**Kick-off memo: humanoid display robot for fairs and shops**

We build display figures to order, about 40 a year, each for one exhibitor and in that exhibitor's colours. Customers now want a life-size humanoid that looks at passers-by and shows a message on its face. It stays in one place and handles nothing.

- **Size:** 1.55 to 1.95 m tall in every pose and at most 650 mm wide. On the floor it may take 360 mm of width and 650 mm of depth. It must not rock on uneven hall floors or need levelling, and visitors need toe room on both sides in front.
- **Moving:** at most 22 kg; one person moves it across a hall without lifting it.
- **Head:** turns at least 50° either way at 75°/s or more, and pushes a hand at the face with no more than 30 N. The nod is set by hand.
- **Given electronics:** 7 inch display, upright, 108 × 176 × 8.4 mm; a camera above it; a computer of 85 × 56 mm with holes at 58 × 49 mm.
- **Arms:** posed by hand without tools, shoulders 40° each way, elbows 80°. They hold any pose and carry nothing.
- **Rough handling, fixed to the floor:** 200 N lean on a shoulder, 150 N sideways on a hand, 100 N on the head.
- **Standing loose:** stays up when leaned 10° in any direction.
- **Supply:** 12 V, at most 45 W, no mains voltage inside, one switch for everything. The supply's cord stows on the figure and survives a 50 N tug.
- **Hips:** mounting points for a later tray or monitor of up to 5 kg.
- **Use:** indoors, 10 to 35 °C, ten hours a day. Wiring in the body must be reachable with the head in place.
- **Cost:** parts and labour under 4,500 euro each. There is no budget for tooling that needs years to pay back.

**Design reasoning**

## What loads the figure

Visitors load it far more than its own weight does. I take 19.7 kg, summed from the pieces' volumes, with the centre of mass 841 mm up and 19 mm behind the pan axis, as estimates to be checked on the first unit.

- **Lean:** 200 N at the shoulder, 1,412 mm up, is 282 N m at the floor.
- **Hand:** 150 N sideways, 694 mm below the shoulder, is 104 N m on the shoulder's pivot.
- **Head:** 100 N, up to 200 mm above the neck, is 20 N m at the neck.
- **Arm's own weight:** the worst pose is the upper arm at 45° with the forearm level. With 0.8 kg in each half, the shoulder must hold 0.8 × 9.81 × (0.118 + 0.416) = 4.2 N m and the elbow 1.4 N m.

## Main choices

| Question | Chosen | Loses, and why |
|---|---|---|
| Stand | three feet: one leg forward, a bar behind | Four feet on a 360 mm base lean atan(180/841) = 12.1°, but rock on uneven floors and take the toe room |
| Skeleton | 40 × 40 slotted aluminium profile, 5.0 m at 1.4 kg/m = 7 kg | 40 × 40 × 2 steel tube at 2.4 kg/m is 12 kg, which breaks the mass limit, and needs a welding jig |
| Covers | folded aluminium sheet | Moulded shells: a 20,000 euro set of moulds adds 500 euro to each of the first 40 figures |
| Head's support | own bearings, servo only turns | Head on the servo's horn: 100 N at the crown bends the output with about 12 N m, four times the servo's peak torque |

The three feet cost lean angle. The side tipping line passes 120 mm from the centre of mass, so the loose figure goes over at atan(120/841) = 8.1°. The stand takes nearly all the floor that the brief allows, 358 × 648 mm with the wheels; at 320 × 580 mm the angle would be only 6.8°. I keep the tripod and put a 9 mm hole beside each foot for M8 floor screws. A 200 N lean then pulls 282 / 0.301 = 0.94 kN in the worst one.

The brief's 10° is still missed. Ballast on the rear bar, clear of the floor screws, could use only the 22 - 19.7 = 2.3 kg left in the mass limit, which gives atan(126/759) = 9.4°, and 8.4° with both arms forward. So 2.7 kg must first come out of the body above the stand, and where from has to be worked out before release. With 5 kg of ballast the centre of mass then drops to (17 × 841 + 5 × 60) / 22 = 664 mm and lies about 133 mm from the side line, which gives atan(133/664) = 11.3°; both arms forward shift it by up to 2 × 4.2 / (22 × 9.81) = 0.039 m and lift it by up to 24 mm, which leaves atan(122/688) = 10.1°. That is no margin on estimated masses, so the first unit must be tilted with its arms forward and with them back. The model has neither the lighter body nor the ballast.

## Stand and mast

The front leg, mast and a milled node are clamped by one M8 screw. A tongue on the node sits in the mast's slot and stops it twisting. Two struts run at 45° to the rear bar, each held to the node by two M6 screws 25 mm apart. I estimate 6.4 kN in one of these under the full lean: 6,400 / 20.1 = 318 MPa. A 5 mm steel plate ties the stand together from above.

Two 75 mm wheels hang 5 mm clear of the floor and touch only when the figure is tipped back by the rail behind its shoulders. Short posts at the hips take the later accessories.

## Turning the head

A steel spindle stands fixed on the neck. Two 6001 bearings, 25 mm apart in a single bore, carry the head. The 100 N push loads the upper one with 100 × 185 / 25 = 740 N, against a static rating of about 2.3 kN. The spindle sees 100 × 189 / 170 = 111 MPa at its 12 mm root.

The servo rides in the head and drives against a tang on the spindle, so it carries no bending. A head of 1.75 kg at a radius of about 0.1 m, brought to 90°/s in 0.2 s, needs 0.0175 × 7.9 = 0.14 N m; the servo is rated at 0.6 N m, with a peak of 3. That peak is 23 N sideways at the front of the face, 132 mm from the axis, but 46 N square to the screen at its side edge, 65 mm out, and more nearer the middle. So the servo is to run in its current-controlled position mode, with the limit at the rated 0.6 N m, which is 9 N at that edge and reaches 30 N only 20 mm from the middle. Nearer in it pushes harder than the brief allows, so the limit must come down toward the 0.14 N m of the turn, which reaches 30 N at 5 mm; the buyer must be asked about the strip that is left. Software stops at ±60° and a pin at ±65°. An upright axis needs no brake.

## Joints that hold, then slip

Motors in the arms would add cost and pinch points for poses that staff set once a day. Each joint is a spring-loaded friction clamp on phenolic laminate instead.

| Joint | Clamp | Holds at friction 0.2 / 0.3 | Needs |
|---|---|---|---|
| Shoulder | 1,150 N, two faces, radius 13.1 mm | 6.0 / 9.0 N m | 4.2 |
| Elbow | 400 N on each side, four faces, radius 8.95 mm | 2.9 / 4.3 N m | 1.4 |
| Nod | 185 N on each side, two faces, radius 22 mm | 1.6 / 2.4 N m | 0.52 |

A shoulder slips at 9 / 0.333 = 27 N on the elbow. The loose figure rocks back only at 19.7 × 9.81 × 0.217 / 1.079 = 39 N, so the arm gives way first. Sideways nothing slips, so the shoulder's 18 mm axle is sized for the hand load: 104 N m gives 183 MPa.

Shoulders stop at ±45°, 3° before the arms would meet the chest. Elbows fold 90° either way.

## Pieces, materials and processes

At 40 a year nothing gets its own mould or die.

| Pieces | Material | Process, and what it asks |
|---|---|---|
| Mast, stand bars, beams, posts, risers, back rail, arm cores | 6063-T6 | sawn, drilled, tapped in the core; one section throughout |
| Node, hip blocks, shoulder plates, elbow forks, bearing block | 6061-T6 | milled; few set-ups |
| Cover and bearing spacers | 6061-T6 | turned from bar |
| Power board | FR4 | etched, then assembled |
| Screen gasket and tape | foam | laser-cut |
| Body covers (1.5 mm), arm covers (1.2 mm), deck, neck's and head's sheet parts | 5052-H32 | laser-cut and, but for the flat neck cap, folded; flat facets |
| Stand plate, wheel brackets, keyed washers | S235 | laser-cut, brackets folded |
| Shoulder axles, neck spindle | C45 | turned, flats milled |
| Servo hub, elbow and wheel sleeves | 11SMnPb30 | turned; hub's slot and elbow sleeves' flats milled |
| Friction washers and discs | phenolic laminate | laser-cut; the nod's discs also turned |
| Face frame, ears, rear housing, cord cleats and clamp | PA12 | printed in powder; free curves, no tool |

Powder coat and paint give each customer's colours without changing a piece.

**Bought:** servo, display, camera, computer, 12 V adapter, bearings, disc springs, wheels, feet, angle brackets, slot nuts, plugs and screws.

## One lead to the head

All the electronics turn with the head, so only one 6 mm lead crosses the pan axis. It climbs the mast, passes a plug, leaves the deck through a grommet and enters the back of the head in a free loop 330 mm long, fixed at both ends so that nothing slides. The adapter stays outside. Its socket and the switch sit low in the back cover.

The adapter is bought with a round 6 mm cord, which a clamp on the rear bar grips 190 mm from the socket. 250 mm of cord is left between the two, so a tug ends at the clamp and not at the plug. Holding 50 N at friction 0.3 takes 50 / (2 × 0.3) = 83 N of squeeze, or 0.8 MPa on 20 × 5 mm. The clamp's groove is 4.5 mm deep and squeezes the cord by a quarter, which gives 1.2 MPa in soft PVC with a modulus of 5 MPa. But PVC creeps, and with about a third of that gone the clamp slips: the squeeze left at 35 °C has to be worked out, and the groove made shallower if it is too little.

Power at worst: 9.2 W for computer, display and camera through a converter at 90 % is 10 W. The stalled servo adds 12 × 2.3 = 28 W, which makes 38 W.

## Building and opening it

1. Stand, mast, hip and shoulder beams.
2. Lead, then the arms with their friction set.
3. Back cover with socket, switch and rail; cleats, cord clamp and wheels.
4. The head on the bench, from the deck up, then bolted on and plugged in.
5. The front cover last: slid in low, lifted onto two pins under the deck, and screwed at hips and shins.

The front cover comes off first, with the head in place. The head leaves as one module.

## Check against the brief

| Target | Verdict |
|---|---|
| Height | met: 1,753 mm, about 1,773 with the face tipped back |
| Width; floor space | met: 553 mm; 358 × 648 mm with wheels |
| No rocking, toe room | met: three feet, one 40 mm leg in front |
| 22 kg, wheeled by one person | 19.7 kg estimated; to be weighed and tried |
| Head travel and speed | met: ±60°, 90°/s |
| Push at the face | **missed within 20 mm of the middle**, where 0.6 N m gives over 30 N; 9 N at its side edge. A lower current limit has to be worked out, then tested before visitors come near |
| Given electronics | met: all three fit in the head |
| Arm travel and holding | met: ±45° and 90°; all clamps hold at friction 0.2 |
| 200 N lean, 150 N hand, 100 N head | to be tested; spindle and axle are covered by calculation, at 111 and 183 MPa against C45's yield of 305. First to be worked out: the bolt connectors' pressure on the struts' slot lips, the elbows at 150 × 0.361 = 54 N m, and the servo's gears: 100 N at the front of the face is 13 N m against a peak of 3, so they need a slipping clutch unless they turn back unharmed |
| 10° lean, loose | **missed: 8.1°, and 7.1° with both arms held forward** |
| 12 V, 45 W, no mains inside | met: 38 W |
| One switch | met, but it sits 200 mm above the floor at the back |
| Cord stowed, 50 N tug | stowing: the horns take three turns side by side, to be checked against the bought cord's length; tug to be tested at 50 N: the clamp on the rear bar holds by calculation only until the cord creeps, with slack up to the socket, and the cleat's horn sees 19 MPa |
| Hip mounts, 5 kg | provided; load to be tested |
| 35 °C, ten hours | to be tested, once the heat in the closed head and the wear of servo and lead are worked out |
| Body wiring with head on | met |
| Cost | not costed: parts and hours have to be priced against 4,500 euro before release; served by stock profile, folded covers, printed head parts and a single motor |

The missed lean comes from the tripod and stays open until the lighter body and the ballast are drawn. About 16 N sideways at the shoulder tips the loose figure, so it may stand loose only out of the public's reach. Everywhere else it is screwed down. A lighter body with 5 kg of ballast would raise those 16 N only to 22 × 9.81 × 0.133 / 1.412 = 20 N, so this rule stays.

design.py (build123d, millimetres) builds the pieces and their assembly, and ends with product, the parts list, where each made piece names the folder of its shop programs. Its other words: bodies: what moves as one, the first standing still; joins: how the copies of a body hold; joints: a tree, each at 0 in the pose drawn; holds_by: the pair that keeps a setting, or hand, or load; stops: copies that meet at the end of a range; cables: drawn only; order: each copy with the way it comes from, and how far; show: about six seconds of the product at work; yearly: how many are made in a year; spec: the ratings, loads, sizes and flows of such a product; drives: what moves each axis; tools: tool points with their payload. Part 1 of 3:

FILE: design.py
"""Advertising robot: a life-size figure of slotted profiles and folded covers. Its head turns toward visitors; face and arms are posed by hand."""
import functools
import math
from typing import NamedTuple

from build123d import *


X, Y, Z = Vector(1, 0, 0), Vector(0, 1, 0), Vector(0, 0, 1)
SIDE_NAME = {1: "left", -1: "right"}  # the figure's own
SIDES = tuple(SIDE_NAME)
ON_BASE = (Align.CENTER, Align.CENTER, Align.MIN)
PITCH = {2: 0.4, 2.5: 0.45, 3: 0.5, 4: 0.7, 5: 0.8, 6: 1, 8: 1.25, 10: 1.5, 12: 1.5}
CLEAR = {2: 2.2, 2.5: 2.7, 3: 3.4, 4: 4.5, 5: 5.5, 6: 6.6, 8: 9}
CLINCH_HOLE = {2.5: 4.2, 3: 4.2, 4: 5.4, 5: 6.4, 6: 8.7}
CAP_HEAD = {2: 3.8, 2.5: 4.5, 4: 7, 6: 10, 8: 13}  # ISO 4762
SINK = 2.24  # ISO 10642 head, in diameters
PLAY = 0.6  # between pieces that are cut, folded or printed, and coated
LARGE_WASHER = {6: (6.4, 18, 1.6), 8: (8.4, 24, 2)}  # ISO 7093
SKIN, ARM_SKIN, PLATE = 1.5, 1.2, 2  # sheet of the body's covers, of the arms' and of what carries load; each is bent at a radius of one thickness

# Light profile 40 x 40, slot 8, with a core for M8
PROFILE, HALF, PROFILE_R = 40, 20, 4
SLOT, LIP, SLOT_DEPTH, SLOT_ROOM, SLOT_FLOOR = 8.2, 4.3, 12.8, 20.4, 12  # inside the slot
CORE, CORE_THREAD = 6.8, 24
VOID, VOID_AT, HOOK, LIP_WALL = 7, 15.1, 6.9, 1.5
CAP = 4
TONGUE_W, TONGUE_H = 8, 2
BRACKET, BRACKET_W, BRACKET_T, BRACKET_HOLE = 38, 36, 5, HALF
NUT_LENGTH, NUT_NOSE, NUT_DEPTH = 16, 1.5, 10

# Stand
FOOT_H, STUD = 3, 11
STAND_Z = FOOT_H + HALF
STAND_TOP = FOOT_H + PROFILE
MAST_Y, MAST_TOP = 40, 1470
MAST_FRONT, MAST_BACK = MAST_Y - HALF, MAST_Y + HALF
TOE_Y = -328
REAR_BAR_Y, REAR_BAR = 216, 350
NODE_DEPTH, NODE_SEAT, NODE_BORE, NODE_TONGUE, NODE_THREAD, NODE_SCREWS = 28, 19, 14, 4, 13.5, [(17, 10), (-17, 10)]
STRUT_ANGLE = 45
STRUT_X = HALF * math.cos(math.radians(STRUT_ANGLE))
STRUT_Y = MAST_BACK + 3 * STRUT_X - HALF
STRUT = (REAR_BAR_Y - HALF - STRUT_Y) / math.sin(math.radians(STRUT_ANGLE))
STRUT_SCREWS, CLEAT_AT = (42, 140), 72
CONNECTOR_D, CONNECTOR, CONNECTOR_AT, CONNECTOR_PITCH, CONNECTOR_SEAT = 12, 38, 20, 25, 3.5  # a cross bolt in each strut, for an M6 screw in its upper and its lower slot
ANCHOR_AT = 46  # from the profile's end: a hole close beside each foot, for an M8 floor screw with an ISO 7093 washer
CLEAT, CLEAT_W, CLEAT_H, CLEAT_GAP = 44, 14, 14, 9
CLEAT_FOOT, CLEAT_SCREW, CLEAT_PEG, PEG_D, PEG_H = 22, 7.5, 18.5, 5, 3  # from its inner end
CLAMP, CLAMP_W, CLAMP_SCREWS, CORD_GROOVE = 20, 38, (-11, 11), (7, 4.5)  # along the cord and across it; the groove squeezes a 6 mm cord by a quarter
STAND_PLATE_T, LEG_SCREW_Y, REAR_BAR_SCREWS = 5, -42, (-147, -40, 40, 147)
STAND_PLATE_TOP = STAND_TOP + STAND_PLATE_T
WHEEL_D, WHEEL_W, WHEEL_HUB_D, WHEEL_X, WHEEL_REACH, WHEEL_RISE = 75, 25, 58, 92, 42, 19.5
SLEEVE_D, SLEEVE_BORE, SLEEVE = 12, 8.2, 28
WHEEL_BRACKET_T, WHEEL_SCREW = 3, 15

# Body covers: half widths and heights of the flat front, and the folds behind it
BODY_Y = MAST_BACK + SKIN
SEAM = 1
HEM, HIP, WAIST, ARMPIT = (80.5, 50), (125, 953), (80, 977), (113, 1356)
WING_LOW, WING_HIGH, CREASE = (187, 1389), (200.5, 1446), (135, 1472)
LEG_CHAMFER, TORSO_CHAMFER, FOLD = 19, 24, 45
TORSO_FOLD, TORSO_SIDE = (1006, 1304), (1048, 1258)
BODY_TOP, COLLAR_FOLD, COLLAR_HALF = 1493, 53, 103
COLLAR_TAB, COLLAR_GAP, BACK_TAB_FROM, RISER_GAP, LEAD_HOLE = 96, 9, 37, 1.5, 22  # under the deck
HIP_Z, HIP_BEAM, HIP_SCREWS, SHIN_SCREWS = 919, 270, (-112, -72, 72, 112), (160, 200)
SPACER_AF, SHORT_SPACER, LONG_SPACER, SPACER_THREAD = 13, MAST_BACK - HALF, MAST_BACK + MAST_FRONT, 13
POST_X, HIP_BLOCK_H, LEDGE, HIP_POST, POST_NUTS = 115, 30, 12, 43, (11, 32)
RAIL_Z, RAIL, RAIL_SCREW_X = 1378, 292, 100

# The 12 V socket, the switch and the lead
JACK_AT, JACK_D, JACK_DEPTH = (55, 160), 8, 13
SWITCH_AT, SWITCH_BODY, SWITCH_DEPTH, SWITCH_TAB = (55, 200), (19, 12.7), 17, 3.5
LEAD_D, CLIP_Z, CLIP_ARM = 6, (265, 560, 860, 1300), 8
PLUG_D, PLUG, PLUG_THREAD, PLUG_Z = 15, 38, 8, 1230

# Arms
ARM_X, SHOULDER_Z, ELBOW_Z, FOREARM = 208, 1412, 1079, 361
UPPER_ARM = SHOULDER_Z - ELBOW_Z
SWING = 45  # the chest wings stand in the arm's way 3 degrees further on
ELBOW_RANGE, ELBOW_POSE = 90, {1: 30, -1: 90}  # like a stock pivot for profiles it folds either way
# The shoulder's friction pivot
SHOULDER_PLATE_T, SHOULDER_PLATE_R, HORN_ROOT_R, HORN_FILLET, SHOULDER_PIN, SHOULDER_PIN_R = 20, 26, 18, 4.25, 8, 23
CLOCK_PIN_R, CLOCK_PIN_DEPTH, AXLE_SEAT, STUD_HOLE, STUD_FILLET = 17.5, 10, 16, 10.5, 1
FRICTION_D, FRICTION_T, AXLE_D, SPRING_SEAT_D = 34, 2, 18, 12
SHOULDER_BEAM = 2 * (ARM_X - HALF - FRICTION_T - SHOULDER_PLATE_T)
AXLE_PLAY, AXLE_STUD, AXLE_JOURNAL, SPRING_SEAT, AXLE_END, AXLE_FLATS, RELIEF_D, RELIEF_W = 0.05, 26, 43, 52.5, 67, 8, 6.2, 2.5
AXLE_START = -AXLE_SEAT - AXLE_STUD
KEYED_T = 4
SHOULDER_SPRING = (28, 12.2, 1, 1.35)  # outside, bore, thickness, and height as pressed from 1.95 by 1,150 N
# Elbow
FORK_REACH, FORK_BASE, FORK_W, LUG, INNER_LUG_T, ELBOW_WASHER = 28, 6, 25, 4, 3, 1
INNER_LUG = HALF - LUG - ELBOW_WASHER  # its outer face
NOSE_R, FLANK_FROM = 12, 3.5
# Its friction clamps
ELBOW_FRICTION_D, ELBOW_KEYED_T = 2 * NOSE_R - 0.5, 1
ELBOW_BORE, ELBOW_JOURNAL, ELBOW_FLATS, ELBOW_SLEEVE = 12, 4.2, 9, 11.2
ELBOW_THREAD, ELBOW_THREAD_FROM, ELBOW_PITCH, ELBOW_NUT_AF, ELBOW_NUT_H = 11, 6, 0.75, 14, 2.5
ELBOW_SPRING = (22.5, 11.2, 0.6, 0.9)  # two in series, each pressed from 1.4 by 400 N
ARM_SLIT = 5
# Corners of the arm covers' flat faces (outward, up), from the shoulder and from the elbow; their screws
UPPER_WRIST, UPPER_OUT, UPPER_PEAK, UPPER_NOTCH = (19, FORK_REACH - UPPER_ARM), (49, 38.5), (3.5, 53, 16), (-31.5, -79)
FORE_TIP_IN, FORE_TIP_OUT, FORE_TOP_OUT, FORE_TOP_IN = (-17.5, -FOREARM), (18, -FOREARM), (36, -25), (-17.5, -41)
UPPER_SCREWS, FORE_SCREWS = (-39, -257), (-102, -292)

# Deck and neck
DECK_T, DECK_R, DECK_HALF, DECK_Y, DECK_FOLD, DECK_WING, DECK_TAB = 3, 4, 98, 33, 36, 95, (78, 74)
DECK_TOP = BODY_TOP + DECK_T
RISER_X, RISER = DECK_HALF - HALF, BODY_TOP - SHOULDER_Z - HALF
PILOT_D, PILOT, PILOT_AT, PILOT_HOLE = 6, 8, (48, 20), 6.8  # four pins under the deck, for the covers' tabs
GROMMET_AT, GROMMET_HOLE, GROMMET_D, GROMMET_H = (65, 50), 14, 25, 13.5
GROMMET_GROOVE = (2, 3.5)
GROMMET_TAIL = (9, 24)  # across, and below the top of the deck
NECK_FOOT, NECK_FOOT_W, NECK_FOOT_SCREW = 14, 30, 30
NECK_TOP, NECK_CAP_T, NECK_SCREW_Z, NECK_POSTS = 1574, 8, 1536, (0, PROFILE)
NECK_POST = NECK_TOP - NECK_CAP_T - DECK_TOP

# Pan drive, heights from the top of the neck
PAN, PAN_STOP, PAN_PIN, PAN_PIN_R = 60, 65, 5, 19
FLANGE_D, FLANGE_T, FLANGE_PITCH, COLLAR_D = 46, 6, 22, 16
BEARING_BORE, BEARING_D, BEARING_W, BEARING_PITCH = 12, 28, 8, 25  # 6001
BLOCK_Z = 11
BEARING_TOP = BLOCK_Z + BEARING_PITCH + BEARING_W
CLIP_D, CLIP_GROOVE, GROOVE_Z = 8, 1.05, BEARING_TOP + 0.1  # DIN 6799
SPINDLE_STEP, SPINDLE_TOP, TIP_D, TANG, TANG_H, TANG_PLAY = 47, 57, 11, 6, 7, 0.05
BLOCK_W, BLOCK_Y, BLOCK_H, BLOCK_R, BLOCK_LIP, LIP_D, CHANNEL_W, CLIP_WAY = 54, (-24, 20), 51, 3, 2, 24, 32, 18
BLOCK_SCREWS = [(s * 21, y) for s in SIDES for y in (-15, 13)]
SPACER_D, SPACER_BORE, INNER_SPACER_BORE, INNER_SPACER_D, INNER_SPACER_END, LEAD_IN = 27.8, 24, 12.2, 23.4, 4, 0.5
HORN_Z = BLOCK_Z + BLOCK_H
HORN_D, HORN_PCD, HORN_BOSS, HORN_T = 20.5, 16, 8, 2
HUB_H, HUB_SLOT, HUB_SCREW_Z = 10.5, 6, 3
SERVO, SERVO_AXIS = (28.5, 46.5, 34), 11.25
SERVO_SCREWS = [(s * 11, y) for s in SIDES for y in (8, -32)]
SERVO_PLATE_Y, SERVO_PLATE_RISE = (-38, 22), 60
BOARD, BOARD_T, BOARD_R, BOARD_PITCH, BOARD_RISE, STANDOFF = (72, 52), 1.6, 2, (64, 44), 32, 8
SOCKETS, SOCKET_H = {"12 V": (-22, -7), "servo": (29, 11), "serial": (29, 0), "5 V": (29, -11)}, 9

# Head, (y, z) from the tilt axis through the ears
EAR_Y, EAR_Z = -36, 1667
TILT = 15
HEAD_HALF, HEAD_BOTTOM, HEAD_TOP, HEAD_R, RIM_R = 65, -138, 86, 21, 9
FACE_Y, RIM_Y, BEZEL = -96, -82, 3.5
WINDOW, WINDOW_Z, WINDOW_R, WINDOW_BOW, WINDOW_LIP = (101, 170), -25.5, 7, 2.5, 2
CAMERA_Z, LENS_HOLE, CAMERA_PITCH = 69, 7, 32
SCREEN, SCREEN_ROOM, TAPE_T, GASKET_T, GASKET_W, SQUEEZED = (108, 176, 8.4), 1.2, 1, 2, 8, 0.7
CAMERA_BOARD, CAMERA_SEAT = (40, 9, 1.2), -89
CHEEK_X = 61
CHEEK_FRONT = RIM_Y + 2 * PLATE
CHEEK = [(CHEEK_FRONT, 61), (14, 63, 20), (37, 40, 30), (53, 2, 40), (37, -34, 30), (8, -52.5, 20), (-19, -62, 10), (-39, -95), (-48, -108, 6), (CHEEK_FRONT, -123)]
BAND = [(-34, HEAD_TOP), (-8, 84), (18, 73.5), (36, 51), (49, 22), (53, -4), (37, -36), (8, -53), (-18, -63.5)]  # the frame's rails, which sweep round the ears
BAND_STEPS, BAND_FADE, TAIL_R = 40, 0.55, 2
BAND_INNER = [(RIM_Y, 51, 6), (9, 60.5, 4), (35, 35, 40), (49, 0, 40), (33, -30, 30), (4, -47, 30), (-19, -62)]
BAND_DEPTH, BAND_UNDER, CROWN_HALF, CROWN_Y, CROWN_FOLD, CROWN_TAIL, BRIDGE_T = 32, 65, 36, (-86, -16), 20, 38, 6
TAIL_PIN, TAIL_PIN_AT = 3, (6, -49.5)  # a set screw pins each rail's tail to its cheek
CROWN_SCREWS = [(s * 22, y) for s in SIDES for y in (-76, -58)]
# Inside the head
FRAME_SCREW_X, FRAME_SCREW_Z, INSERT_M3 = 28, (72, -124), 5
CHIN_FOLD, CHIN = 54, 30
COMPUTER, COMPUTER_PITCH, COMPUTER_Z = (56, 85, 1.5), (49, 58), 3  # M2.5 at 49 x 58
POWER_PORT, SERIAL_PORT, USB_PORTS, SCREEN_PORT = (24.5, -21), (24, -4), (-19, -1), (18, 84)
CHASSIS_HALF, CHASSIS_Y, CHASSIS_NOSE = 53, (-38, 58), 14
CHASSIS_Z = NECK_TOP + BLOCK_Z - PLATE - EAR_Z
TILT_DISC_D, TILT_DISC_T, TILT_LEAD_IN = 60, CHEEK_X - PLATE - CHASSIS_HALF, 1
TILT_RELIEF_D, TILT_RELIEF = 44, 0.5  # the cheek bears only on the ring outside it
TILT_DISC_SCREWS, TILT_SCREW_SUNK = [(15, 13), (15, -13)], TILT_RELIEF + 0.2  # below and beside the axis; their heads lie under the relief
TILT_PIN, TILT_PIN_R = CAP_HEAD[4], 24  # the stop is the head of an M4 cap screw
TILT_SPRING = (18, 6.2, 0.5, 0.85)  # two in series, each pressed from 1.1 by 185 N; flat at 265
TILT_STUD_END, TILT_NUT_H = 16, 7
# Rear housing and ears
HOUSING = [(-40, -90), (60, -90), (106, -28), (98, 38), (47, 54), (-4, 57), (-40, 50)]
WALL, HOUSING_SCREWS, GLAND_AT = 3, [(14, -62), (-1, -73)], (34, 0)
HOUSING_HALF = CHASSIS_HALF + PLAY + WALL
EAR_D, EAR_H, EAR_GAP, EAR_STEP, EAR_RIM_R = 81, 18.5, 1.5, 2, 8
INSERT_M6, INSERT_M6_HOLE = 6.8, 8  # a short heat-set insert
EAR_SEAT = LARGE_WASHER[6][2] + 2 * TILT_SPRING[3] + TILT_NUT_H


# ---------------------------------------------------------------- features

def polar(r, degrees):
    return r * math.cos(math.radians(degrees)), r * math.sin(math.radians(degrees))


def both(points):
    """A half outline at +x, followed by its mirror image."""
    return [*points, *((-p[0], *p[1:]) for p in reversed(points))]


def grid(pitch, x=0, y=0):
    return [(x + i * pitch[0] / 2, y + j * pitch[1] / 2) for i in SIDES for j in SIDES]


def outline(points, holes=(), cuts=()):
    """A face through corners (x, y) or (x, y, radius), less round holes (x, y, d) and other faces."""
    with BuildSketch() as sketch:
        Polygon(*(p[:2] for p in points), align=None)
        for x, y, radius in (p for p in points if len(p) == 3):
            fillet(sketch.vertices().sort_by_distance((x, y, 0))[0], radius)
        for x, y, d in holes:
            with Locations((x, y)):
                Circle(d / 2, mode=Mode.SUBTRACT)
        for cut in cuts:
            add(cut, mode=Mode.SUBTRACT)
    return sketch.sketch


def pad(w, h, r, x=0, y=0):
    """Corners of a rounded rectangle."""
    return [(x + i * w / 2, y + j * h / 2, r) for i, j in ((1, -1), (1, 1), (-1, 1), (-1, -1))]


def ring(d, bore):
    with BuildSketch() as sketch:
        Circle(d / 2)
        Circle(bore / 2, mode=Mode.SUBTRACT)
    return sketch.sketch


def slot_sweep(radius, width, pin, travel):
    """Half the arc of a slot whose ends stop a pin at +-travel."""
    return travel - math.degrees((width - pin) / 2 / radius)


def stop_slot(radius, width, pin, middle, travel):
    half = slot_sweep(radius, width, pin, travel)
    with BuildSketch() as sketch:
        SlotArc(Edge.make_circle(radius, start_angle=middle - half, end_angle=middle + half), width)
    return sketch.sketch


def spin(points):
    """Adds a half section (radius, z), revolved about z."""
    revolve(Plane.XZ * outline(points), Axis.Z)


def bore(at, along, d, depth, end_d=None):
    """Cuts a round hole, or a cone that ends at end_d."""
    with Locations(Plane(at, z_dir=along)):
        if end_d is None:
            Cylinder(d / 2, depth, align=ON_BASE, mode=Mode.SUBTRACT)
        else:
            Cone(d / 2, end_d / 2, depth, align=ON_BASE, mode=Mode.SUBTRACT)


class Drilled(NamedTuple):
    """A hole: "plain", "reamed", "tapped" (through), "blind" (tapped to depth) or "core" (tapped in a profile's core); sink is its countersink."""
    at: tuple
    along: Vector
    d: float
    depth: float
    kind: str = "plain"
    sink: float = 0

    @property
    def pilot(self):
        return {"plain": self.d, "reamed": self.d - 0.2, "core": CORE}.get(self.kind) or self.d - PITCH[self.d]

    @property
    def pilot_depth(self):
        return self.depth + (3 * PITCH[self.d] if self.kind in ("blind", "core") else 0)


def drill(holes):
    for hole in holes:
        bore(hole.at, hole.along, hole.d, hole.depth)
        if hole.kind == "blind":
            bore(hole.at, hole.along, hole.pilot, hole.pilot_depth)
            bore(Vector(hole.at) + hole.along * hole.pilot_depth, hole.along, hole.pilot, 0.3 * hole.pilot, 0)
        if hole.sink:
            bore(hole.at, hole.along, hole.sink, (hole.sink - hole.d) / 2, hole.d)


class Panel(NamedTuple):
    """A flat part of a folded sheet. Each flange is (a, b, angle, panel): it grows to the left of the edge from a to b, and is drawn with x along that edge."""
    face: Sketch
    flanges: tuple = ()


def setback(angle, t=SKIN, r=None):
    """From the sharp outer corner of a bend to where its radius begins."""
    return (t + (r or t)) * math.tan(math.radians(angle / 2))


def lip(a, b, angle, depth, r=2, holes=()):
    """A plain flange along the whole edge."""
    length = math.dist(a, b)
    return a, b, angle, Panel(outline([(0, 0), (length, 0), (length, depth, r), (0, depth, r)], holes))


def fold(panel, t, r=None, plane=Plane.XY):
    """Adds a panel of thickness t with its bends and flanges."""
    extrude(plane * panel.face, t, dir=plane.z_dir)
    for a, b, angle, leaf in panel.flanges:
        start, end = plane.from_local_coords((*a, 0)), plane.from_local_coords((*b, 0))
        axis = Axis(start + plane.z_dir * (t + (r or t) if angle > 0 else -(r or t)), (end - start) * math.copysign(1, angle))
        revolve(Face(Wire.make_polygon([start, end, end + plane.z_dir * t, start + plane.z_dir * t])), axis, abs(angle))
        turned = Location(Plane(start, x_dir=end - start, z_dir=plane.z_dir))
        hinge = Pos(axis.position) * Location((0, 0, 0), axis.direction, abs(angle)) * Pos(-axis.position)
        fold(leaf, t, r, Plane(hinge * turned))


def sheet(panel, t, r=None, holes=()):
    with BuildPart() as part:
        fold(panel, t, r)
        drill(holes)
    return part.part


def other_hand(piece):
    """The same blank, folded the other way."""
    with BuildPart() as part:
        add(piece)
        mirror(about=Plane.XY, mode=Mode.REPLACE)
    return part.part


# ---------------------------------------------------------------- profiles

@functools.cache
def profile_section():
    knee = SLOT_DEPTH - (SLOT_ROOM - SLOT_FLOOR) / 2
    slot = outline(both([(SLOT / 2, HALF + 1), (SLOT / 2, HALF - LIP, 0.5), (HOOK, HALF - LIP), (HOOK, HALF - LIP_WALL), (SLOT_ROOM / 2, HALF - LIP_WALL),
                         (SLOT_ROOM / 2, HALF - knee), (SLOT_FLOOR / 2, HALF - SLOT_DEPTH)]))
    with BuildSketch() as sketch:
        RectangleRounded(PROFILE, PROFILE, PROFILE_R)
        with PolarLocations(0, 4):
            add(slot, mode=Mode.SUBTRACT)
        with GridLocations(2 * VOID_AT, 2 * VOID_AT, 2, 2):
            RectangleRounded(VOID, VOID, 2, mode=Mode.SUBTRACT)
        Circle(CORE / 2, mode=Mode.SUBTRACT)
    return sketch.sketch


class Bar(NamedTuple):
    """A length of profile along z: which ends are tapped M8, its cross holes, and the mitre of its far end."""
    length: float
    tapped: tuple = ()
    cross: tuple = ()
    mitre: float = 0

    @property
    def holes(self):
        return [*self.cross, *(Drilled((0, 0, self.length * end), -Z if end else Z, 8, CORE_THREAD, "core") for end in self.tapped)]


def across(z, d=CLEAR[8], kind="plain"):
    return Drilled((HALF, 0, z), -X, d, PROFILE, kind)


def downward(z, d=CLEAR[8]):
    return Drilled((0, HALF, z), -Y, d, PROFILE)


BARS = {
    "Mast": Bar(MAST_TOP - FOOT_H, cross=(across(HALF),)),
    "Front leg": Bar(MAST_FRONT - TOE_Y, (0,), (downward(MAST_FRONT - TOE_Y - ANCHOR_AT),)),
    "Strut": Bar(STRUT, cross=(downward(CONNECTOR_AT, CONNECTOR_D),), mitre=STRUT_ANGLE),
    "Rear bar": Bar(REAR_BAR, cross=(downward(ANCHOR_AT), downward(REAR_BAR - ANCHOR_AT))),
    "Hip beam": Bar(HIP_BEAM, cross=tuple(across(HIP_BEAM / 2 + s * POST_X) for s in SIDES)),
    "Hip post": Bar(HIP_POST, (0,)),
    "Shoulder beam": Bar(SHOULDER_BEAM, (0, 1), tuple(across(SHOULDER_BEAM / 2 + s * RISER_X) for s in SIDES)),
    "Deck riser": Bar(RISER, (0, 1)),
    "Neck post": Bar(NECK_POST, (0, 1)),
    "Back rail": Bar(RAIL, cross=(across(RAIL / 2),)),
    "Upper arm core": Bar(HALF + UPPER_ARM - FORK_REACH, (1,), (across(HALF, AXLE_D, "reamed"), across(HALF + SHOULDER_PIN_R, SHOULDER_PIN))),
    "Forearm core": Bar(FOREARM - CAP - FORK_REACH, (0,)),
}


def profile(bar):
    with BuildPart() as part:
        extrude(profile_section(), bar.length + (PROFILE if bar.mitre else 0))
        if bar.mitre:
            split(bisect_by=Plane((0, 0, bar.length), z_dir=Z.rotate(Axis.Y, -bar.mitre)), keep=Keep.BOTTOM)
        drill(bar.holes)
    return part.part


def make_mast():
    return profile(BARS["Mast"])


def make_front_leg():
    return profile(BARS["Front leg"])


def make_strut():
    return profile(BARS["Strut"])


def make_rear_bar():
    return profile(BARS["Rear bar"])


def make_hip_beam():
    return profile(BARS["Hip beam"])


def make_hip_post():
    """Takes the bracket of a chest monitor, tray or box. These are accessories, sold apart with their own leads"""
    return profile(BARS["Hip post"])


def make_shoulder_beam():
    return profile(BARS["Shoulder beam"])


def make_deck_riser():
    return profile(BARS["Deck riser"])


def make_neck_post():
    return profile(BARS["Neck post"])


def make_back_rail():
    """The grip by which the figure is tipped onto its wheels."""
    return profile(BARS["Back rail"])


def make_upper_arm_core():
    return profile(BARS["Upper arm core"])


def make_forearm_core():
    return profile(BARS["Forearm core"])


# ---------------------------------------------------------------- stand

def on_strut(side, distance):
    x, y = polar(distance, STRUT_ANGLE)
    return side * (STRUT_X + x), STRUT_Y + y


NODE_CORNER = 2 * STRUT_X
NODE = both([(HALF, 0), (NODE_CORNER, NODE_CORNER - HALF), (2 * NODE_CORNER - HALF - NODE_DEPTH, NODE_DEPTH)])
NODE_HOLES = [Drilled((x, y, PROFILE), -Z, 5, NODE_THREAD, "blind") for x, y in NODE_SCREWS]
STRUT_WAY = {s: Vector(*on_strut(s, 1)) - Vector(*on_strut(s, 0)) for s in SIDES}
NODE_STRUT_HOLES = [Drilled((s * STRUT_X, STRUT_Y - MAST_BACK, HALF + k * CONNECTOR_PITCH / 2), -STRUT_WAY[s], 6, NODE_THREAD, "blind") for s in SIDES for k in SIDES]


def make_stand_node():
    """Ties the struts to the mast: two M6 screws hold each strut, and its tongue in the mast's slot keeps it from twisting about the M8 screw."""
    with BuildPart() as part:
        extrude(outline(NODE), PROFILE)
        with Locations((0, -NODE_TONGUE / 2, 0)):
            Box(TONGUE_W, NODE_TONGUE, PROFILE, align=ON_BASE)
        bore((0, NODE_DEPTH, HALF), -Y, NODE_BORE, NODE_DEPTH - NODE_SEAT)
        bore((0, NODE_DEPTH, HALF), -Y, CLEAR[8], NODE_DEPTH + NODE_TONGUE)
        drill([*NODE_HOLES, *NODE_STRUT_HOLES])
    return part.part


PLATE_SCREWS = [(0, LEG_SCREW_Y), *(on_strut(s, at) for s in SIDES for at in STRUT_SCREWS), *((x, REAR_BAR_Y) for x in REAR_BAR_SCREWS), *((x, MAST_BACK + y) for x, y in NODE_SCREWS)]
CLEAT_SCREWS = {s: on_strut(s, CLEAT_AT + CLEAT_SCREW) for s in SIDES}
STAND_PLATE_HOLES = [Drilled((x, y, STAND_PLATE_T), -Z, CLEAR[5], STAND_PLATE_T, sink=5 * SINK) for x, y in PLATE_SCREWS]


def stand_plate_blank():
    wing, edge = HALF + BRACKET + 2, REAR_BAR / 2 - 2
    corners = both([(HALF, -58, 4), (HALF, -12, 10), (wing, 16, 6), (wing, wing + MAST_Y + 2, 10), (edge, edge + MAST_Y + 2, 4), (edge, REAR_BAR_Y + HALF - 2, 4)])
    holes = [(0, MAST_FRONT - BRACKET_HOLE, CLEAR[8]), *((s * (HALF + BRACKET_HOLE), MAST_Y, CLEAR[8]) for s in SIDES)]
    holes += [(*on_strut(s, at), d) for s in SIDES for at, d in ((CLEAT_AT + CLEAT_SCREW, CLEAR[5]), (CLEAT_AT + CLEAT_PEG, PEG_D + PLAY))]
    holes += [(s * (REAR_BAR / 2 - ANCHOR_AT), REAR_BAR_Y, CLEAR[8]) for s in SIDES]
    holes += [(x, REAR_BAR_Y, CLEAR[5]) for x in CLAMP_SCREWS]
    return Panel(outline(corners, holes, [outline(pad(PROFILE + 2 * PLAY, PROFILE + 2 * PLAY, 3, y=MAST_Y))]))


def make_stand_plate():
    return sheet(stand_plate_blank(), STAND_PLATE_T, holes=STAND_PLATE_HOLES)


def make_cord_cleat():
    """An open horn: the adapter's cord is slipped under it from the side, or wound round the pair. The cord is held by its own clamp"""
    with BuildPart() as part:
        side = [(0, 0), (CLEAT_FOOT, 0), (CLEAT_FOOT, CLEAT_GAP, 3), (CLEAT, CLEAT_GAP, 2), (CLEAT, CLEAT_H - 1.5, 1), (CLEAT_FOOT, CLEAT_H), (0, CLEAT_H, 1.5)]
        extrude(Plane.XZ * outline(side), CLEAT_W / 2, both=True)
        with Locations((CLEAT_PEG, 0, -PEG_H)):
            Cone(PEG_D / 2 - 0.3, PEG_D / 2, PEG_H, align=ON_BASE)
        drill([Drilled((CLEAT_SCREW, 0, CLEAT_H), -Z, CLEAR[5], CLEAT_H, sink=5 * SINK)])
    return part.part


def make_cord_clamp():
    """Grips the adapter's cord on the rear bar, so that a tug can't reach its plug."""
    groove, depth = CORD_GROOVE
    with BuildPart() as part:
        extrude(Plane.XZ * outline(both([(groove / 2, depth, 1), (groove / 2, 0), (CLAMP_W / 2, 0), (CLAMP_W / 2, CLEAT_H, 1.5)])), CLAMP / 2, both=True)
        drill([Drilled((x, 0, CLEAT_H), -Z, CLEAR[5], CLEAT_H, sink=5 * SINK) for x in CLAMP_SCREWS])
    return part.part


def wheel_bracket_blank():
    """x up, y backward: the cheek that holds the axle, and the foot that lies on the rear bar."""
    root, foot = 2 * WHEEL_BRACKET_T, 15
    corners = [(-foot, root), (foot, root), (WHEEL_RISE + 10, WHEEL_REACH - 10, 20), (WHEEL_RISE + 10, WHEEL_REACH + 10, 9), (WHEEL_RISE - 9, WHEEL_REACH + 10, 9), (-foot, 14, 6)]
    return Panel(outline(corners, [(WHEEL_RISE, WHEEL_REACH, 8.4)]), (lip((foot, root), (-foot, root), 90, 20, 4, [(foot, WHEEL_SCREW - root, CLEAR[5])]),))


def make_wheel_bracket_a():
    return sheet(wheel_bracket_blank(), WHEEL_BRACKET_T)


def make_wheel_bracket_b():
    return other_hand(make_wheel_bracket_a())


def tube_section(d, inside, length, edge=0.3):
    r, b = d / 2, inside / 2
    return [(b, 0), (r - edge, 0), (r, edge), (r, length - edge), (r - edge, length), (b, length)]


def make_wheel_sleeve():
    with BuildPart() as part:
        spin(tube_section(SLEEVE_D, SLEEVE_BORE, SLEEVE))
    return part.part


# ---------------------------------------------------------------- body

HIP_BLOCK_HOLES = [Drilled((0, s * HALF, HIP_BLOCK_H / 2), -s * Y, 6, 8, "blind") for s in SIDES]  # for the tray's locking screw


def make_hip_block():
    """Carries a hip post and the ledge for the tray; its tongue lies in the hip beam's slot."""
    with BuildPart() as part:
        under = HIP_BLOCK_H - LEDGE
        extrude(Plane.XZ * outline([(-HALF, 0), (HALF, 0), (HALF, under), (HALF + LEDGE, under), (HALF + LEDGE, HIP_BLOCK_H), (-HALF, HIP_BLOCK_H)]), HALF, both=True)
        with Locations((0, 0, -TONGUE_H)):
            Box(PROFILE, TONGUE_W, TONGUE_H, align=ON_BASE)
        bore((0, 0, -TONGUE_H), Z, CLEAR[8], HIP_BLOCK_H + TONGUE_H)
        drill(HIP_BLOCK_HOLES)
    return part.part


def spacer_hole(length):
    return Drilled((0, 0, length), -Z, 5, SPACER_THREAD, "blind")


def spacer(length):
    """A hexagon with an M5 stud for the slot nut and an M5 hole for the cover screw"""
    with BuildPart() as part:
        with BuildSketch():
            RegularPolygon(SPACER_AF / 2, 6, major_radius=False)
        extrude(amount=length)
        spin([(0, -STUD), (1.9, -STUD), (2.5, 0.6 - STUD), (2.5, -2), (1.95, -2), (1.95, 0), (0, 0)])
        drill([spacer_hole(length)])
    return part.part


def make_short_spacer():
    return spacer(SHORT_SPACER)


def make_long_spacer():
    return spacer(LONG_SPACER)


def torso_edge(z):
    return WAIST[0] + (ARMPIT[0] - WAIST[0]) * (z - WAIST[1]) / (ARMPIT[1] - WAIST[1]), z


def side_folds(low, high, chamfer_depth, trim):
    """Both sides of the body: a chamfer, then a wall that runs back to the seam and is shorter by trim at its ends."""
    length, width = math.dist(low, high), chamfer_depth / math.sin(math.radians(FOLD)) - 2 * setback(FOLD)
    depth = BODY_Y - chamfer_depth - SEAM / 2 - setback(FOLD)
    for a, b, (first, last) in ((high, low, trim[::-1]), ((-low[0], low[1]), (-high[0], high[1]), trim)):
        p, q = (first, width), (length - last, width)
        yield a, b, FOLD, Panel(outline([(0, 0), (length, 0), q, p]), (lip(p, q, FOLD, depth),))


def collar(back):
    """The sloping facet above the chest, and its tabs under the deck, which keep clear of the risers and take the deck's pilot pins."""
    rest = 90 - COLLAR_FOLD
    width = (BODY_TOP - CREASE[1]) / math.cos(math.radians(COLLAR_FOLD)) - setback(COLLAR_FOLD) - setback(rest)
    tab_y = BODY_Y - (BODY_TOP - CREASE[1]) * math.tan(math.radians(COLLAR_FOLD)) - setback(rest)
    mid, notch, riser = CREASE[0], 12, RISER_X - HALF - RISER_GAP
    corners = [(0, 0), (2 * mid, 0), (mid + COLLAR_HALF, width), (mid - COLLAR_HALF, width)]
    deep, shallow = tab_y - COLLAR_GAP, tab_y - HALF - RISER_GAP
    outer_end = [(COLLAR_TAB, 0), (COLLAR_TAB, shallow, 2), (riser, shallow, 1), (riser, deep, 2)]

    def tab(points, sides):
        start, end = min(p[0] for p in points), max(p[0] for p in points)
        face = outline(points, [(s * PILOT_AT[0], tab_y - PILOT_AT[1], PILOT_HOLE) for s in sides])
        return (mid + start, width), (mid + end, width), rest, Panel(Pos(-start, 0) * face)

    if not back:
        return Panel(outline(corners), (tab(both(outer_end), SIDES),))
    # The back leaves room for the neck's screws, and has a hole under each grommet
    half = [*outer_end, (BACK_TAB_FROM, deep, 2), (BACK_TAB_FROM, 0)]
    cuts = [outline(pad(2 * notch, 2 * notch, 3, mid, width)), *(outline(pad(LEAD_HOLE, LEAD_HOLE, 5, mid + s * GROMMET_AT[0], width / 2)) for s in SIDES)]
    return Panel(outline(corners, cuts=cuts), (tab(half, (1,)), tab(both(half)[len(half):], (-1,))))


def body_blank(back):
    """x across, y up, z into the body."""
    crease = (CREASE[0], CREASE[1] - setback(COLLAR_FOLD))
    holes = [*((x, HIP_Z, CLEAR[5]) for x in HIP_SCREWS), *((0, z, CLEAR[5]) for z in SHIN_SCREWS)]
    cuts = []
    if back:  # back rail, socket and switch
        holes += [(0, RAIL_Z, CLEAR[8]), *((s * RAIL_SCREW_X, RAIL_Z, CLEAR[5]) for s in SIDES), (*JACK_AT, JACK_D + 0.4)]
        cuts = [outline(pad(SWITCH_BODY[0] + 0.3, SWITCH_BODY[1] + 0.3, 0.3, *SWITCH_AT))]
    face = outline(both([HEM, HIP, (*WAIST, 2), (*ARMPIT, 2), (*WING_LOW, 3), (*WING_HIGH, 3), crease]), holes, cuts)
    trim = (TORSO_SIDE[0] - TORSO_FOLD[0], TORSO_FOLD[1] - TORSO_SIDE[1])
    return Panel(face, (((-crease[0], crease[1]), crease, COLLAR_FOLD, collar(back)),
                        *side_folds(*map(torso_edge, TORSO_FOLD), TORSO_CHAMFER, trim), *side_folds(HEM, HIP, LEG_CHAMFER, (0, 0))))


def make_front_cover():
    return sheet(body_blank(False), SKIN)


def make_back_cover():
    return sheet(body_blank(True), SKIN)


# ---------------------------------------------------------------- arms

ARM_FLANGE = (HALF + ARM_SKIN - ARM_SLIT / 2) / math.sin(math.radians(FOLD)) - setback(FOLD, ARM_SKIN)


def upper_arm_blank():
    inner = (-UPPER_WRIST[0], UPPER_WRIST[1])
    face = outline([inner, UPPER_WRIST, UPPER_OUT, UPPER_PEAK, UPPER_NOTCH], [(0, z, CLEAR[5]) for z in UPPER_SCREWS])
    return Panel(face, (lip(UPPER_OUT, UPPER_WRIST, FOLD, ARM_FLANGE), lip(inner, UPPER_NOTCH, FOLD, ARM_FLANGE)))


def forearm_blank():
    face = outline([FORE_TIP_IN, FORE_TIP_OUT, FORE_TOP_OUT, FORE_TOP_IN], [(0, z, CLEAR[5]) for z in FORE_SCREWS])
    return Panel(face, (lip(FORE_TOP_OUT, FORE_TIP_OUT, FOLD, ARM_FLANGE), lip(FORE_TIP_IN, FORE_TOP_IN, FOLD, ARM_FLANGE)))


def make_upper_arm_cover_a():
    return sheet(upper_arm_blank(), ARM_SKIN)


def make_upper_arm_cover_b():
    return other_hand(make_upper_arm_cover_a())


def make_forearm_cover_a():
    return sheet(forearm_blank(), ARM_SKIN)


def make_forearm_cover_b():
    return other_hand(make_forearm_cover_a())


HORN = SWING + math.degrees(math.asin(SHOULDER_PIN / 2 / SHOULDER_PIN_R))  # from straight down
CLOCK_PINS = [(s * CLOCK_PIN_R, 0) for s in SIDES]


def make_shoulder_plate():
    """The axle's seat, and the inner friction face. It covers the end of the beam except at the lower corners, and the arm's pin swings between its two horns"""
    with BuildPart() as part:
        with BuildSketch() as sketch:
            Circle(SHOULDER_PLATE_R)
            add(outline([(0, 0), polar(2 * PROFILE, -90 - HORN), polar(2 * PROFILE, -90 + HORN)]), mode=Mode.SUBTRACT)
            Circle(HORN_ROOT_R)
            split(bisect_by=Plane.XZ.offset(-HALF))
            fillet([sketch.vertices().sort_by_distance((*polar(HORN_ROOT_R, -90 + s * HORN), 0))[0] for s in SIDES], HORN_FILLET)
        extrude(amount=-SHOULDER_PLATE_T)
        bore((0, 0, 0), -Z, AXLE_D, AXLE_SEAT)
        bore((0, 0, 0), -Z, AXLE_D + 2 * LEAD_IN, LEAD_IN, AXLE_D)
        bore((0, 0, 0), -Z, STUD_HOLE, SHOULDER_PLATE_T)
        for x, y in CLOCK_PINS:
            bore((x, y, -SHOULDER_PLATE_T), Z, SHOULDER_PIN, CLOCK_PIN_DEPTH)
    return part.part


def make_shoulder_axle():
    """One diameter sits in the plate and carries the arm, so the M8 stud into the beam is only pulled. Beyond the arm: a seat for the springs, with flats for a spanner and the keyed washer, and M8 for the lock nut"""
    r, seat, relief = (AXLE_D - AXLE_PLAY) / 2, (SPRING_SEAT_D - AXLE_PLAY) / 2, SPRING_SEAT + RELIEF_W
    with BuildPart() as part:
        spin([(0, AXLE_START), (3.1, AXLE_START), (4, AXLE_START + 0.9), (4, -AXLE_SEAT, STUD_FILLET), (r - LEAD_IN, -AXLE_SEAT), (r, LEAD_IN - AXLE_SEAT),
              (r, AXLE_JOURNAL - LEAD_IN), (r - LEAD_IN, AXLE_JOURNAL), (seat, AXLE_JOURNAL), (seat, SPRING_SEAT - LEAD_IN), (seat - LEAD_IN, SPRING_SEAT),
              (RELIEF_D / 2, SPRING_SEAT), (RELIEF_D / 2, relief), (4, relief), (4, AXLE_END - LEAD_IN), (4 - LEAD_IN, AXLE_END), (0, AXLE_END)])
        with Locations(*((0, s * (AXLE_FLATS / 2 + 2), AXLE_JOURNAL) for s in SIDES)):
            Box(SPRING_SEAT_D, 4, SPRING_SEAT + 1 - AXLE_JOURNAL, align=ON_BASE, mode=Mode.SUBTRACT)
    return part.part


def keyed_ring(d, shaft, flats):
    """A washer for a shaft with two flats."""
    with BuildSketch() as hole:
        Circle((shaft + 0.4) / 2)
        Rectangle(d, flats + 0.3, mode=Mode.INTERSECT)
    with BuildSketch() as sketch:
        Circle(d / 2)
        add(hole.sketch, mode=Mode.SUBTRACT)
    return sketch.sketch


def keyed_washer_blank():
    """The outer friction face. The axle's flats hold it, so that the arm can't turn springs or nut"""
    return Panel(keyed_ring(FRICTION_D, SPRING_SEAT_D, AXLE_FLATS))


def make_keyed_washer():
    return sheet(keyed_washer_blank(), KEYED_T)


def shoulder_washer_blank():
    return Panel(ring(FRICTION_D, AXLE_D + 0.3))


def make_shoulder_washer():
    return sheet(shoulder_washer_blank(), FRICTION_T)


NOSE_TANGENT = polar(NOSE_R, math.degrees(math.atan2(FLANK_FROM, FORK_W / 2) - math.acos(NOSE_R / math.hypot(FLANK_FROM, FORK_W / 2))))
FORK_SCREW = Drilled((0, 0, FORK_REACH - FORK_BASE), Z, CLEAR[8], FORK_BASE, sink=8 * SINK)
OUTER_LUG_HOLE = Drilled((-HALF, 0, 0), X, 5.1, LUG, sink=5 * SINK)
INNER_LUG_HOLE = Drilled((INNER_LUG, 0, 0), -X, ELBOW_BORE, INNER_LUG_T, "reamed")
ELBOW_SLEEVE_HOLE = Drilled((0, 0, ELBOW_SLEEVE), -Z, 5, ELBOW_SLEEVE, "tapped")


def make_elbow_fork():
    """Half an elbow, about its pivot. Two of them interleave: each outer lug lies against the other's inner lug, whose flanks stop on a step at 90 degrees."""
    with BuildPart() as part:
        with Locations((0, 0, FORK_REACH - FORK_BASE)):
            Box(PROFILE, FORK_W, FORK_BASE, align=ON_BASE)
        for x, thickness in ((-HALF, LUG), (INNER_LUG - INNER_LUG_T, INNER_LUG_T)):
            with BuildSketch(Plane.YZ.offset(x)):
                Circle(NOSE_R)
                Polygon(*both([NOSE_TANGENT, (FORK_W / 2, FLANK_FROM), (FORK_W / 2, FORK_REACH)]), align=None)
            extrude(amount=thickness)
        with Locations((LUG - HALF, 0, FORK_W / 2)):
            Box(ELBOW_WASHER + INNER_LUG_T, FORK_W, FORK_REACH - FORK_W / 2, align=(Align.MIN, Align.CENTER, Align.MIN))
        with Locations(*((s * (HALF - LUG / 2), 0, FORK_REACH) for s in SIDES)):
            Box(LUG, TONGUE_W, TONGUE_H, align=ON_BASE)
        drill([FORK_SCREW, OUTER_LUG_HOLE, INNER_LUG_HOLE])
    return part.part


def elbow_washer_blank():
    return Panel(ring(ELBOW_FRICTION_D, ELBOW_BORE + 0.3))


def make_elbow_washer():
    return sheet(elbow_washer_blank(), ELBOW_WASHER)


def make_elbow_sleeve():
    """The pivot of one side. Its screw draws it tight against the outer lug, and the inner lug turns on it; the nut on its M11 x 0.75 end sets the springs"""
    r, end = (ELBOW_BORE - AXLE_PLAY) / 2, ELBOW_THREAD / 2
    with BuildPart() as part:
        spin([(0, 0), (r - LEAD_IN, 0), (r, LEAD_IN), (r, ELBOW_JOURNAL), (end, ELBOW_JOURNAL), (end, ELBOW_SLEEVE - LEAD_IN), (end - LEAD_IN, ELBOW_SLEEVE), (0, ELBOW_SLEEVE)])
        with Locations(*((0, s * (ELBOW_FLATS / 2 + 2), ELBOW_JOURNAL) for s in SIDES)):
            Box(ELBOW_BORE, 4, ELBOW_SLEEVE, align=ON_BASE, mode=Mode.SUBTRACT)
        drill([ELBOW_SLEEVE_HOLE])
    return part.part


def elbow_keyed_washer_blank():
    """The sleeve's flats hold it, so that only laminate rubs, and springs and nut stand still"""
    return Panel(keyed_ring(ELBOW_FRICTION_D, ELBOW_THREAD, ELBOW_FLATS))


def make_elbow_keyed_washer():
    return sheet(elbow_keyed_washer_blank(), ELBOW_KEYED_T)


# ---------------------------------------------------------------- deck and neck

PILOTS = grid([2 * v for v in PILOT_AT])
DECK_HOLES = [Drilled((x, y, DECK_T), -Z, PILOT_D, DECK_T, "reamed") for x, y in PILOTS]


def deck_blank():
    """The head's own base: its wings slope down to the shoulders, and its rear tab takes two grommets."""
    corners = both([(DECK_HALF, -DECK_Y), (DECK_HALF, DECK_Y), (DECK_TAB[0], DECK_Y, 3), (*DECK_TAB, 8)])
    pairs = ((RISER_X, 0, CLEAR[8]), (NECK_FOOT_SCREW, HALF, CLINCH_HOLE[5]), (*GROMMET_AT, GROMMET_HOLE))
    holes = [*((0, y, CLEAR[8]) for y in NECK_POSTS), *((s * x, y, d) for s in SIDES for x, y, d in pairs)]
    return Panel(outline(corners, holes), tuple(lip((s * DECK_HALF, s * DECK_Y), (s * DECK_HALF, -s * DECK_Y), -DECK_FOLD, DECK_WING) for s in SIDES))


def make_deck():
    return sheet(deck_blank(), DECK_T, DECK_R, DECK_HOLES)


def neck_sleeve_blank():
    """One side of the neck, with a foot that is screwed to the deck; x along the posts' pitch, y up from the screws."""
    half, low, high = PROFILE - SKIN + PLAY, DECK_TOP + 0.5 - NECK_SCREW_Z, NECK_TOP - NECK_SCREW_Z
    foot, root = NECK_FOOT_W / 2, DECK_TOP + 2 * SKIN - NECK_SCREW_Z
    face = outline(both([(foot, root), (foot, root + SKIN), (foot + SKIN, root + SKIN), (foot + SKIN, low), (half, low), (half, high)]), [(s * HALF, 0, CLEAR[5]) for s in SIDES])
    depth, screw = HALF - SKIN - SEAM / 2, (foot, NECK_FOOT_SCREW - HALF - 2 * SKIN, CLEAR[5])
    return Panel(face, (lip((foot, root), (-foot, root), -90, NECK_FOOT, 3, [screw]), lip((half, high), (half, low), 90, depth, 0.5), lip((-half, low), (-half, high), 90, depth, 0.5)))


def make_neck_sleeve():
    return sheet(neck_sleeve_blank(), SKIN)


NECK_CAP_HOLES = [*(Drilled((0, y, NECK_CAP_T), -Z, CLEAR[8], NECK_CAP_T, sink=8 * SINK) for y in NECK_POSTS),
                  *(Drilled((x, y, NECK_CAP_T), -Z, 4, NECK_CAP_T, "tapped") for x, y in grid((FLANGE_PITCH, FLANGE_PITCH)))]


def neck_cap_blank():
    return Panel(outline(pad(PROFILE - 0.6, 2 * PROFILE - 0.6, PROFILE_R, y=HALF)))


def make_neck_cap():
    return sheet(neck_cap_blank(), NECK_CAP_T, holes=NECK_CAP_HOLES)


# ---------------------------------------------------------------- pan drive

SPINDLE_HOLES = [*(Drilled((x, y, FLANGE_T), -Z, CLEAR[4], FLANGE_T, sink=4 * SINK) for x, y in grid((FLANGE_PITCH, FLANGE_PITCH))),
                 Drilled((0, -PAN_PIN_R, FLANGE_T), -Z, PAN_PIN, FLANGE_T)]


def make_neck_spindle():
    """Stands still on the neck: seats for two 6001 bearings, a groove for a DIN 6799 clip, and a tang for the servo's hub."""
    seat, tip = BEARING_BORE / 2, TIP_D / 2
    with BuildPart() as part:
        spin([(0, 0), (FLANGE_D / 2, 0), (FLANGE_D / 2, FLANGE_T), (COLLAR_D / 2, FLANGE_T), (COLLAR_D / 2, BLOCK_Z), (seat, BLOCK_Z), (seat, GROOVE_Z), (CLIP_D / 2, GROOVE_Z),
              (CLIP_D / 2, GROOVE_Z + CLIP_GROOVE), (seat, GROOVE_Z + CLIP_GROOVE), (seat, SPINDLE_STEP - LEAD_IN), (tip, SPINDLE_STEP),
              (tip, SPINDLE_TOP - LEAD_IN), (tip - LEAD_IN, SPINDLE_TOP), (0, SPINDLE_TOP)])
        with Locations(*((0, s * ((TANG - TANG_PLAY) / 2 + 2), SPINDLE_TOP - TANG_H) for s in SIDES)):
            Box(TIP_D, 4, TANG_H, align=ON_BASE, mode=Mode.SUBTRACT)
        drill(SPINDLE_HOLES)
    return part.part


BLOCK_BORE_DEPTH = BEARING_TOP - BLOCK_Z
BLOCK_HOLES = {way: [Drilled((x, y, z), way * Z, 4, 10, "blind") for x, y in BLOCK_SCREWS] for way, z in ((1, 0), (-1, BLOCK_H))}

def make_bearing_block():
    """One bore for both bearings, under a lip; two walls carry the servo plate, with room between them for clip and hub."""
    depth, middle = BLOCK_Y[1] - BLOCK_Y[0], sum(BLOCK_Y) / 2
    with BuildPart() as part:
        extrude(outline(pad(BLOCK_W, depth, BLOCK_R, y=middle)), BLOCK_H)
        for width, z in ((CHANNEL_W, BLOCK_BORE_DEPTH + BLOCK_LIP), (CLIP_WAY, BLOCK_BORE_DEPTH - 0.5)):
            with Locations((0, middle, z)):
                Box(width, depth, BLOCK_H, align=ON_BASE, mode=Mode.SUBTRACT)
        bore((0, 0, 0), Z, BEARING_D, BLOCK_BORE_DEPTH)
        bore((0, 0, 0), Z, LIP_D, BLOCK_H)
        bore((0, 0, 0), Z, BEARING_D + 1, 0.5, BEARING_D)
        drill([*BLOCK_HOLES[1], *BLOCK_HOLES[-1]])
    return part.part


def make_bearing_spacer():
    with BuildPart() as part:
        spin(tube_section(SPACER_D, SPACER_BORE, BEARING_PITCH - BEARING_W))
    return part.part


def make_inner_spacer():
    """Its belly keeps it centred in the outer spacer until the spindle comes."""
    r, b, end, length = INNER_SPACER_D / 2, INNER_SPACER_BORE / 2, COLLAR_D / 2, BEARING_PITCH - BEARING_W
    half = [(b, LEAD_IN), (b + LEAD_IN, 0), (end, 0), (end, INNER_SPACER_END), (r - LEAD_IN, INNER_SPACER_END), (r, INNER_SPACER_END + LEAD_IN)]
    with BuildPart() as part:
        spin([*half, *((x, length - z) for x, z in reversed(half))])
    return part.part


HORN_SCREWS = [polar(HORN_PCD / 2, 45 + 90 * k) for k in range(4)]
HUB_HOLES = [*(Drilled((x, y, HUB_H), -Z, CLEAR[2], HUB_H) for x, y in HORN_SCREWS), Drilled((0, -HORN_D / 2, HUB_SCREW_Z), Y, 3, (HORN_D - TANG) / 2, "tapped")]


def make_servo_hub():
    """Suits the servo's horn: M2 on a circle of 16, round a boss of 8. Its slot drives the spindle's tang; the set screw only takes up the play."""
    pilot, floor = (HORN_BOSS + 0.1) / 2, HUB_H - HORN_T - 0.5
    with BuildPart() as part:
        spin([(0, 0), (HORN_D / 2 - 0.3, 0), (HORN_D / 2, 0.3), (HORN_D / 2, HUB_H), (pilot, HUB_H), (pilot, floor), (0, floor)])
        extrude(Plane.YZ * outline(both([(TANG / 2 + LEAD_IN, 0), (TANG / 2, LEAD_IN), (TANG / 2, HUB_SLOT)])), HORN_D, dir=X, both=True, mode=Mode.SUBTRACT)
        drill(HUB_HOLES)
    return part.part


def servo_plate_blank():
    half, (front, back) = BOARD[0] / 2 + 1, SERVO_PLATE_Y
    holes = [(0, 0, HORN_D + 0.7), *((x, y, CLEAR[2.5]) for x, y in SERVO_SCREWS), *((x, y, CLEAR[4]) for x, y in BLOCK_SCREWS)]
    face = outline(both([(SERVO[0] / 2 + 2, front, 3), (half, front + 20, 6), (half, back)]), holes)
    return Panel(face, (lip((-half, back), (half, back), 90, SERVO_PLATE_RISE, 4, [(x, y, CLINCH_HOLE[3]) for x, y in grid(BOARD_PITCH, half, BOARD_RISE)]),))


def make_servo_plate():
    return sheet(servo_plate_blank(), PLATE)


def make_power_board():
    with BuildPart() as part:
        extrude(outline(pad(*BOARD, BOARD_R), [(x, y, 3.2) for x, y in grid(BOARD_PITCH)]), BOARD_T)
    return part.part


def side_flanges(x, corners, holes, cuts, flat):
    """Two equal flanges, folded up at +-x. Their corners are given as (along the bend, height); the first and last lie on the bend."""
    low, high = sorted((corners[0][0], corners[-1][0]))
    for side, start, end in ((1, high, low), (-1, low, high)):
        def local(u, v):
            return side * (start - u), v - flat
        face = outline([(*local(*p[:2]), *p[2:]) for p in corners], [(*local(u, v), d) for u, v, d in holes], [Pos(local(0, 0)) * cut(side) for cut in cuts])
        yield (side * x, start), (side * x, end), 90, Panel(face)


CHASSIS_NUTS = [*HOUSING_SCREWS, *((y, -down) for down, y in TILT_DISC_SCREWS)]


def head_chassis_blank():
    """The floor has the pan's stop slot; the uprights carry the tilt studs. y from the tilt axis."""
    x, root, (front, back) = CHASSIS_HALF - 2 * PLATE, CHASSIS_Z + 2 * PLATE, CHASSIS_Y
    holes = [(0, -EAR_Y, LIP_D), *((u, v - EAR_Y, CLEAR[4]) for u, v in BLOCK_SCREWS)]
    floor = outline(both([(x, front), (x, back)]), holes, [Pos(0, -EAR_Y) * stop_slot(PAN_PIN_R, PAN_PIN + 0.6, PAN_PIN, 270, PAN_STOP)])
    upright = [(front, root), (front, root + 20, 10), (-CHASSIS_NOSE, CHASSIS_NOSE, 12), (CHASSIS_NOSE, CHASSIS_NOSE, 12), (back, root + 20, 10), (back, root)]
    holes = [(0, 0, CLINCH_HOLE[6]), (0, -TILT_PIN_R, CLINCH_HOLE[4]), *((y, z, CLINCH_HOLE[3]) for y, z in CHASSIS_NUTS)]
    return Panel(floor, tuple(side_flanges(x, upright, holes, [], root)))


def make_head_chassis():
    return sheet(head_chassis_blank(), PLATE)


TILT_DISC_HOLES = [Drilled((TILT_PIN_R, 0, TILT_DISC_T), -Z, CLEAR[4], TILT_DISC_T),
                   *(Drilled((x, y, TILT_DISC_T), -Z, CLEAR[3], TILT_DISC_T, sink=3 * SINK + 2 * TILT_SCREW_SUNK) for x, y in TILT_DISC_SCREWS)]


def tilt_disc_blank():
    return Panel(ring(TILT_DISC_D, 6.4))


def make_tilt_disc():
    """Screwed to the chassis. Its middle is relieved, so the friction acts at a radius of 22 or more; its bevel spreads the cheeks as the face slides on."""
    with BuildPart() as part:
        fold(tilt_disc_blank(), TILT_DISC_T)
        chamfer(part.faces().sort_by(Axis.Z)[-1].outer_wire().edges(), TILT_LEAD_IN)
        bore((0, 0, TILT_DISC_T), -Z, TILT_RELIEF_D, TILT_RELIEF, TILT_RELIEF_D - 2 * TILT_RELIEF)
        drill(TILT_DISC_HOLES)
    return part.part


# ---------------------------------------------------------------- head, about the tilt axis

def rear_wall(x, z):
    """A point on the back of the housing, and the way out of it."""
    (y0, z0), (y1, z1) = HOUSING[2:4]
    return Vector(x, y0 + (y1 - y0) * (z - z0) / (z1 - z0), z), Vector(0, z1 - z0, y0 - y1).normalized()


GLAND_SEAT, GLAND_WAY = rear_wall(*GLAND_AT)
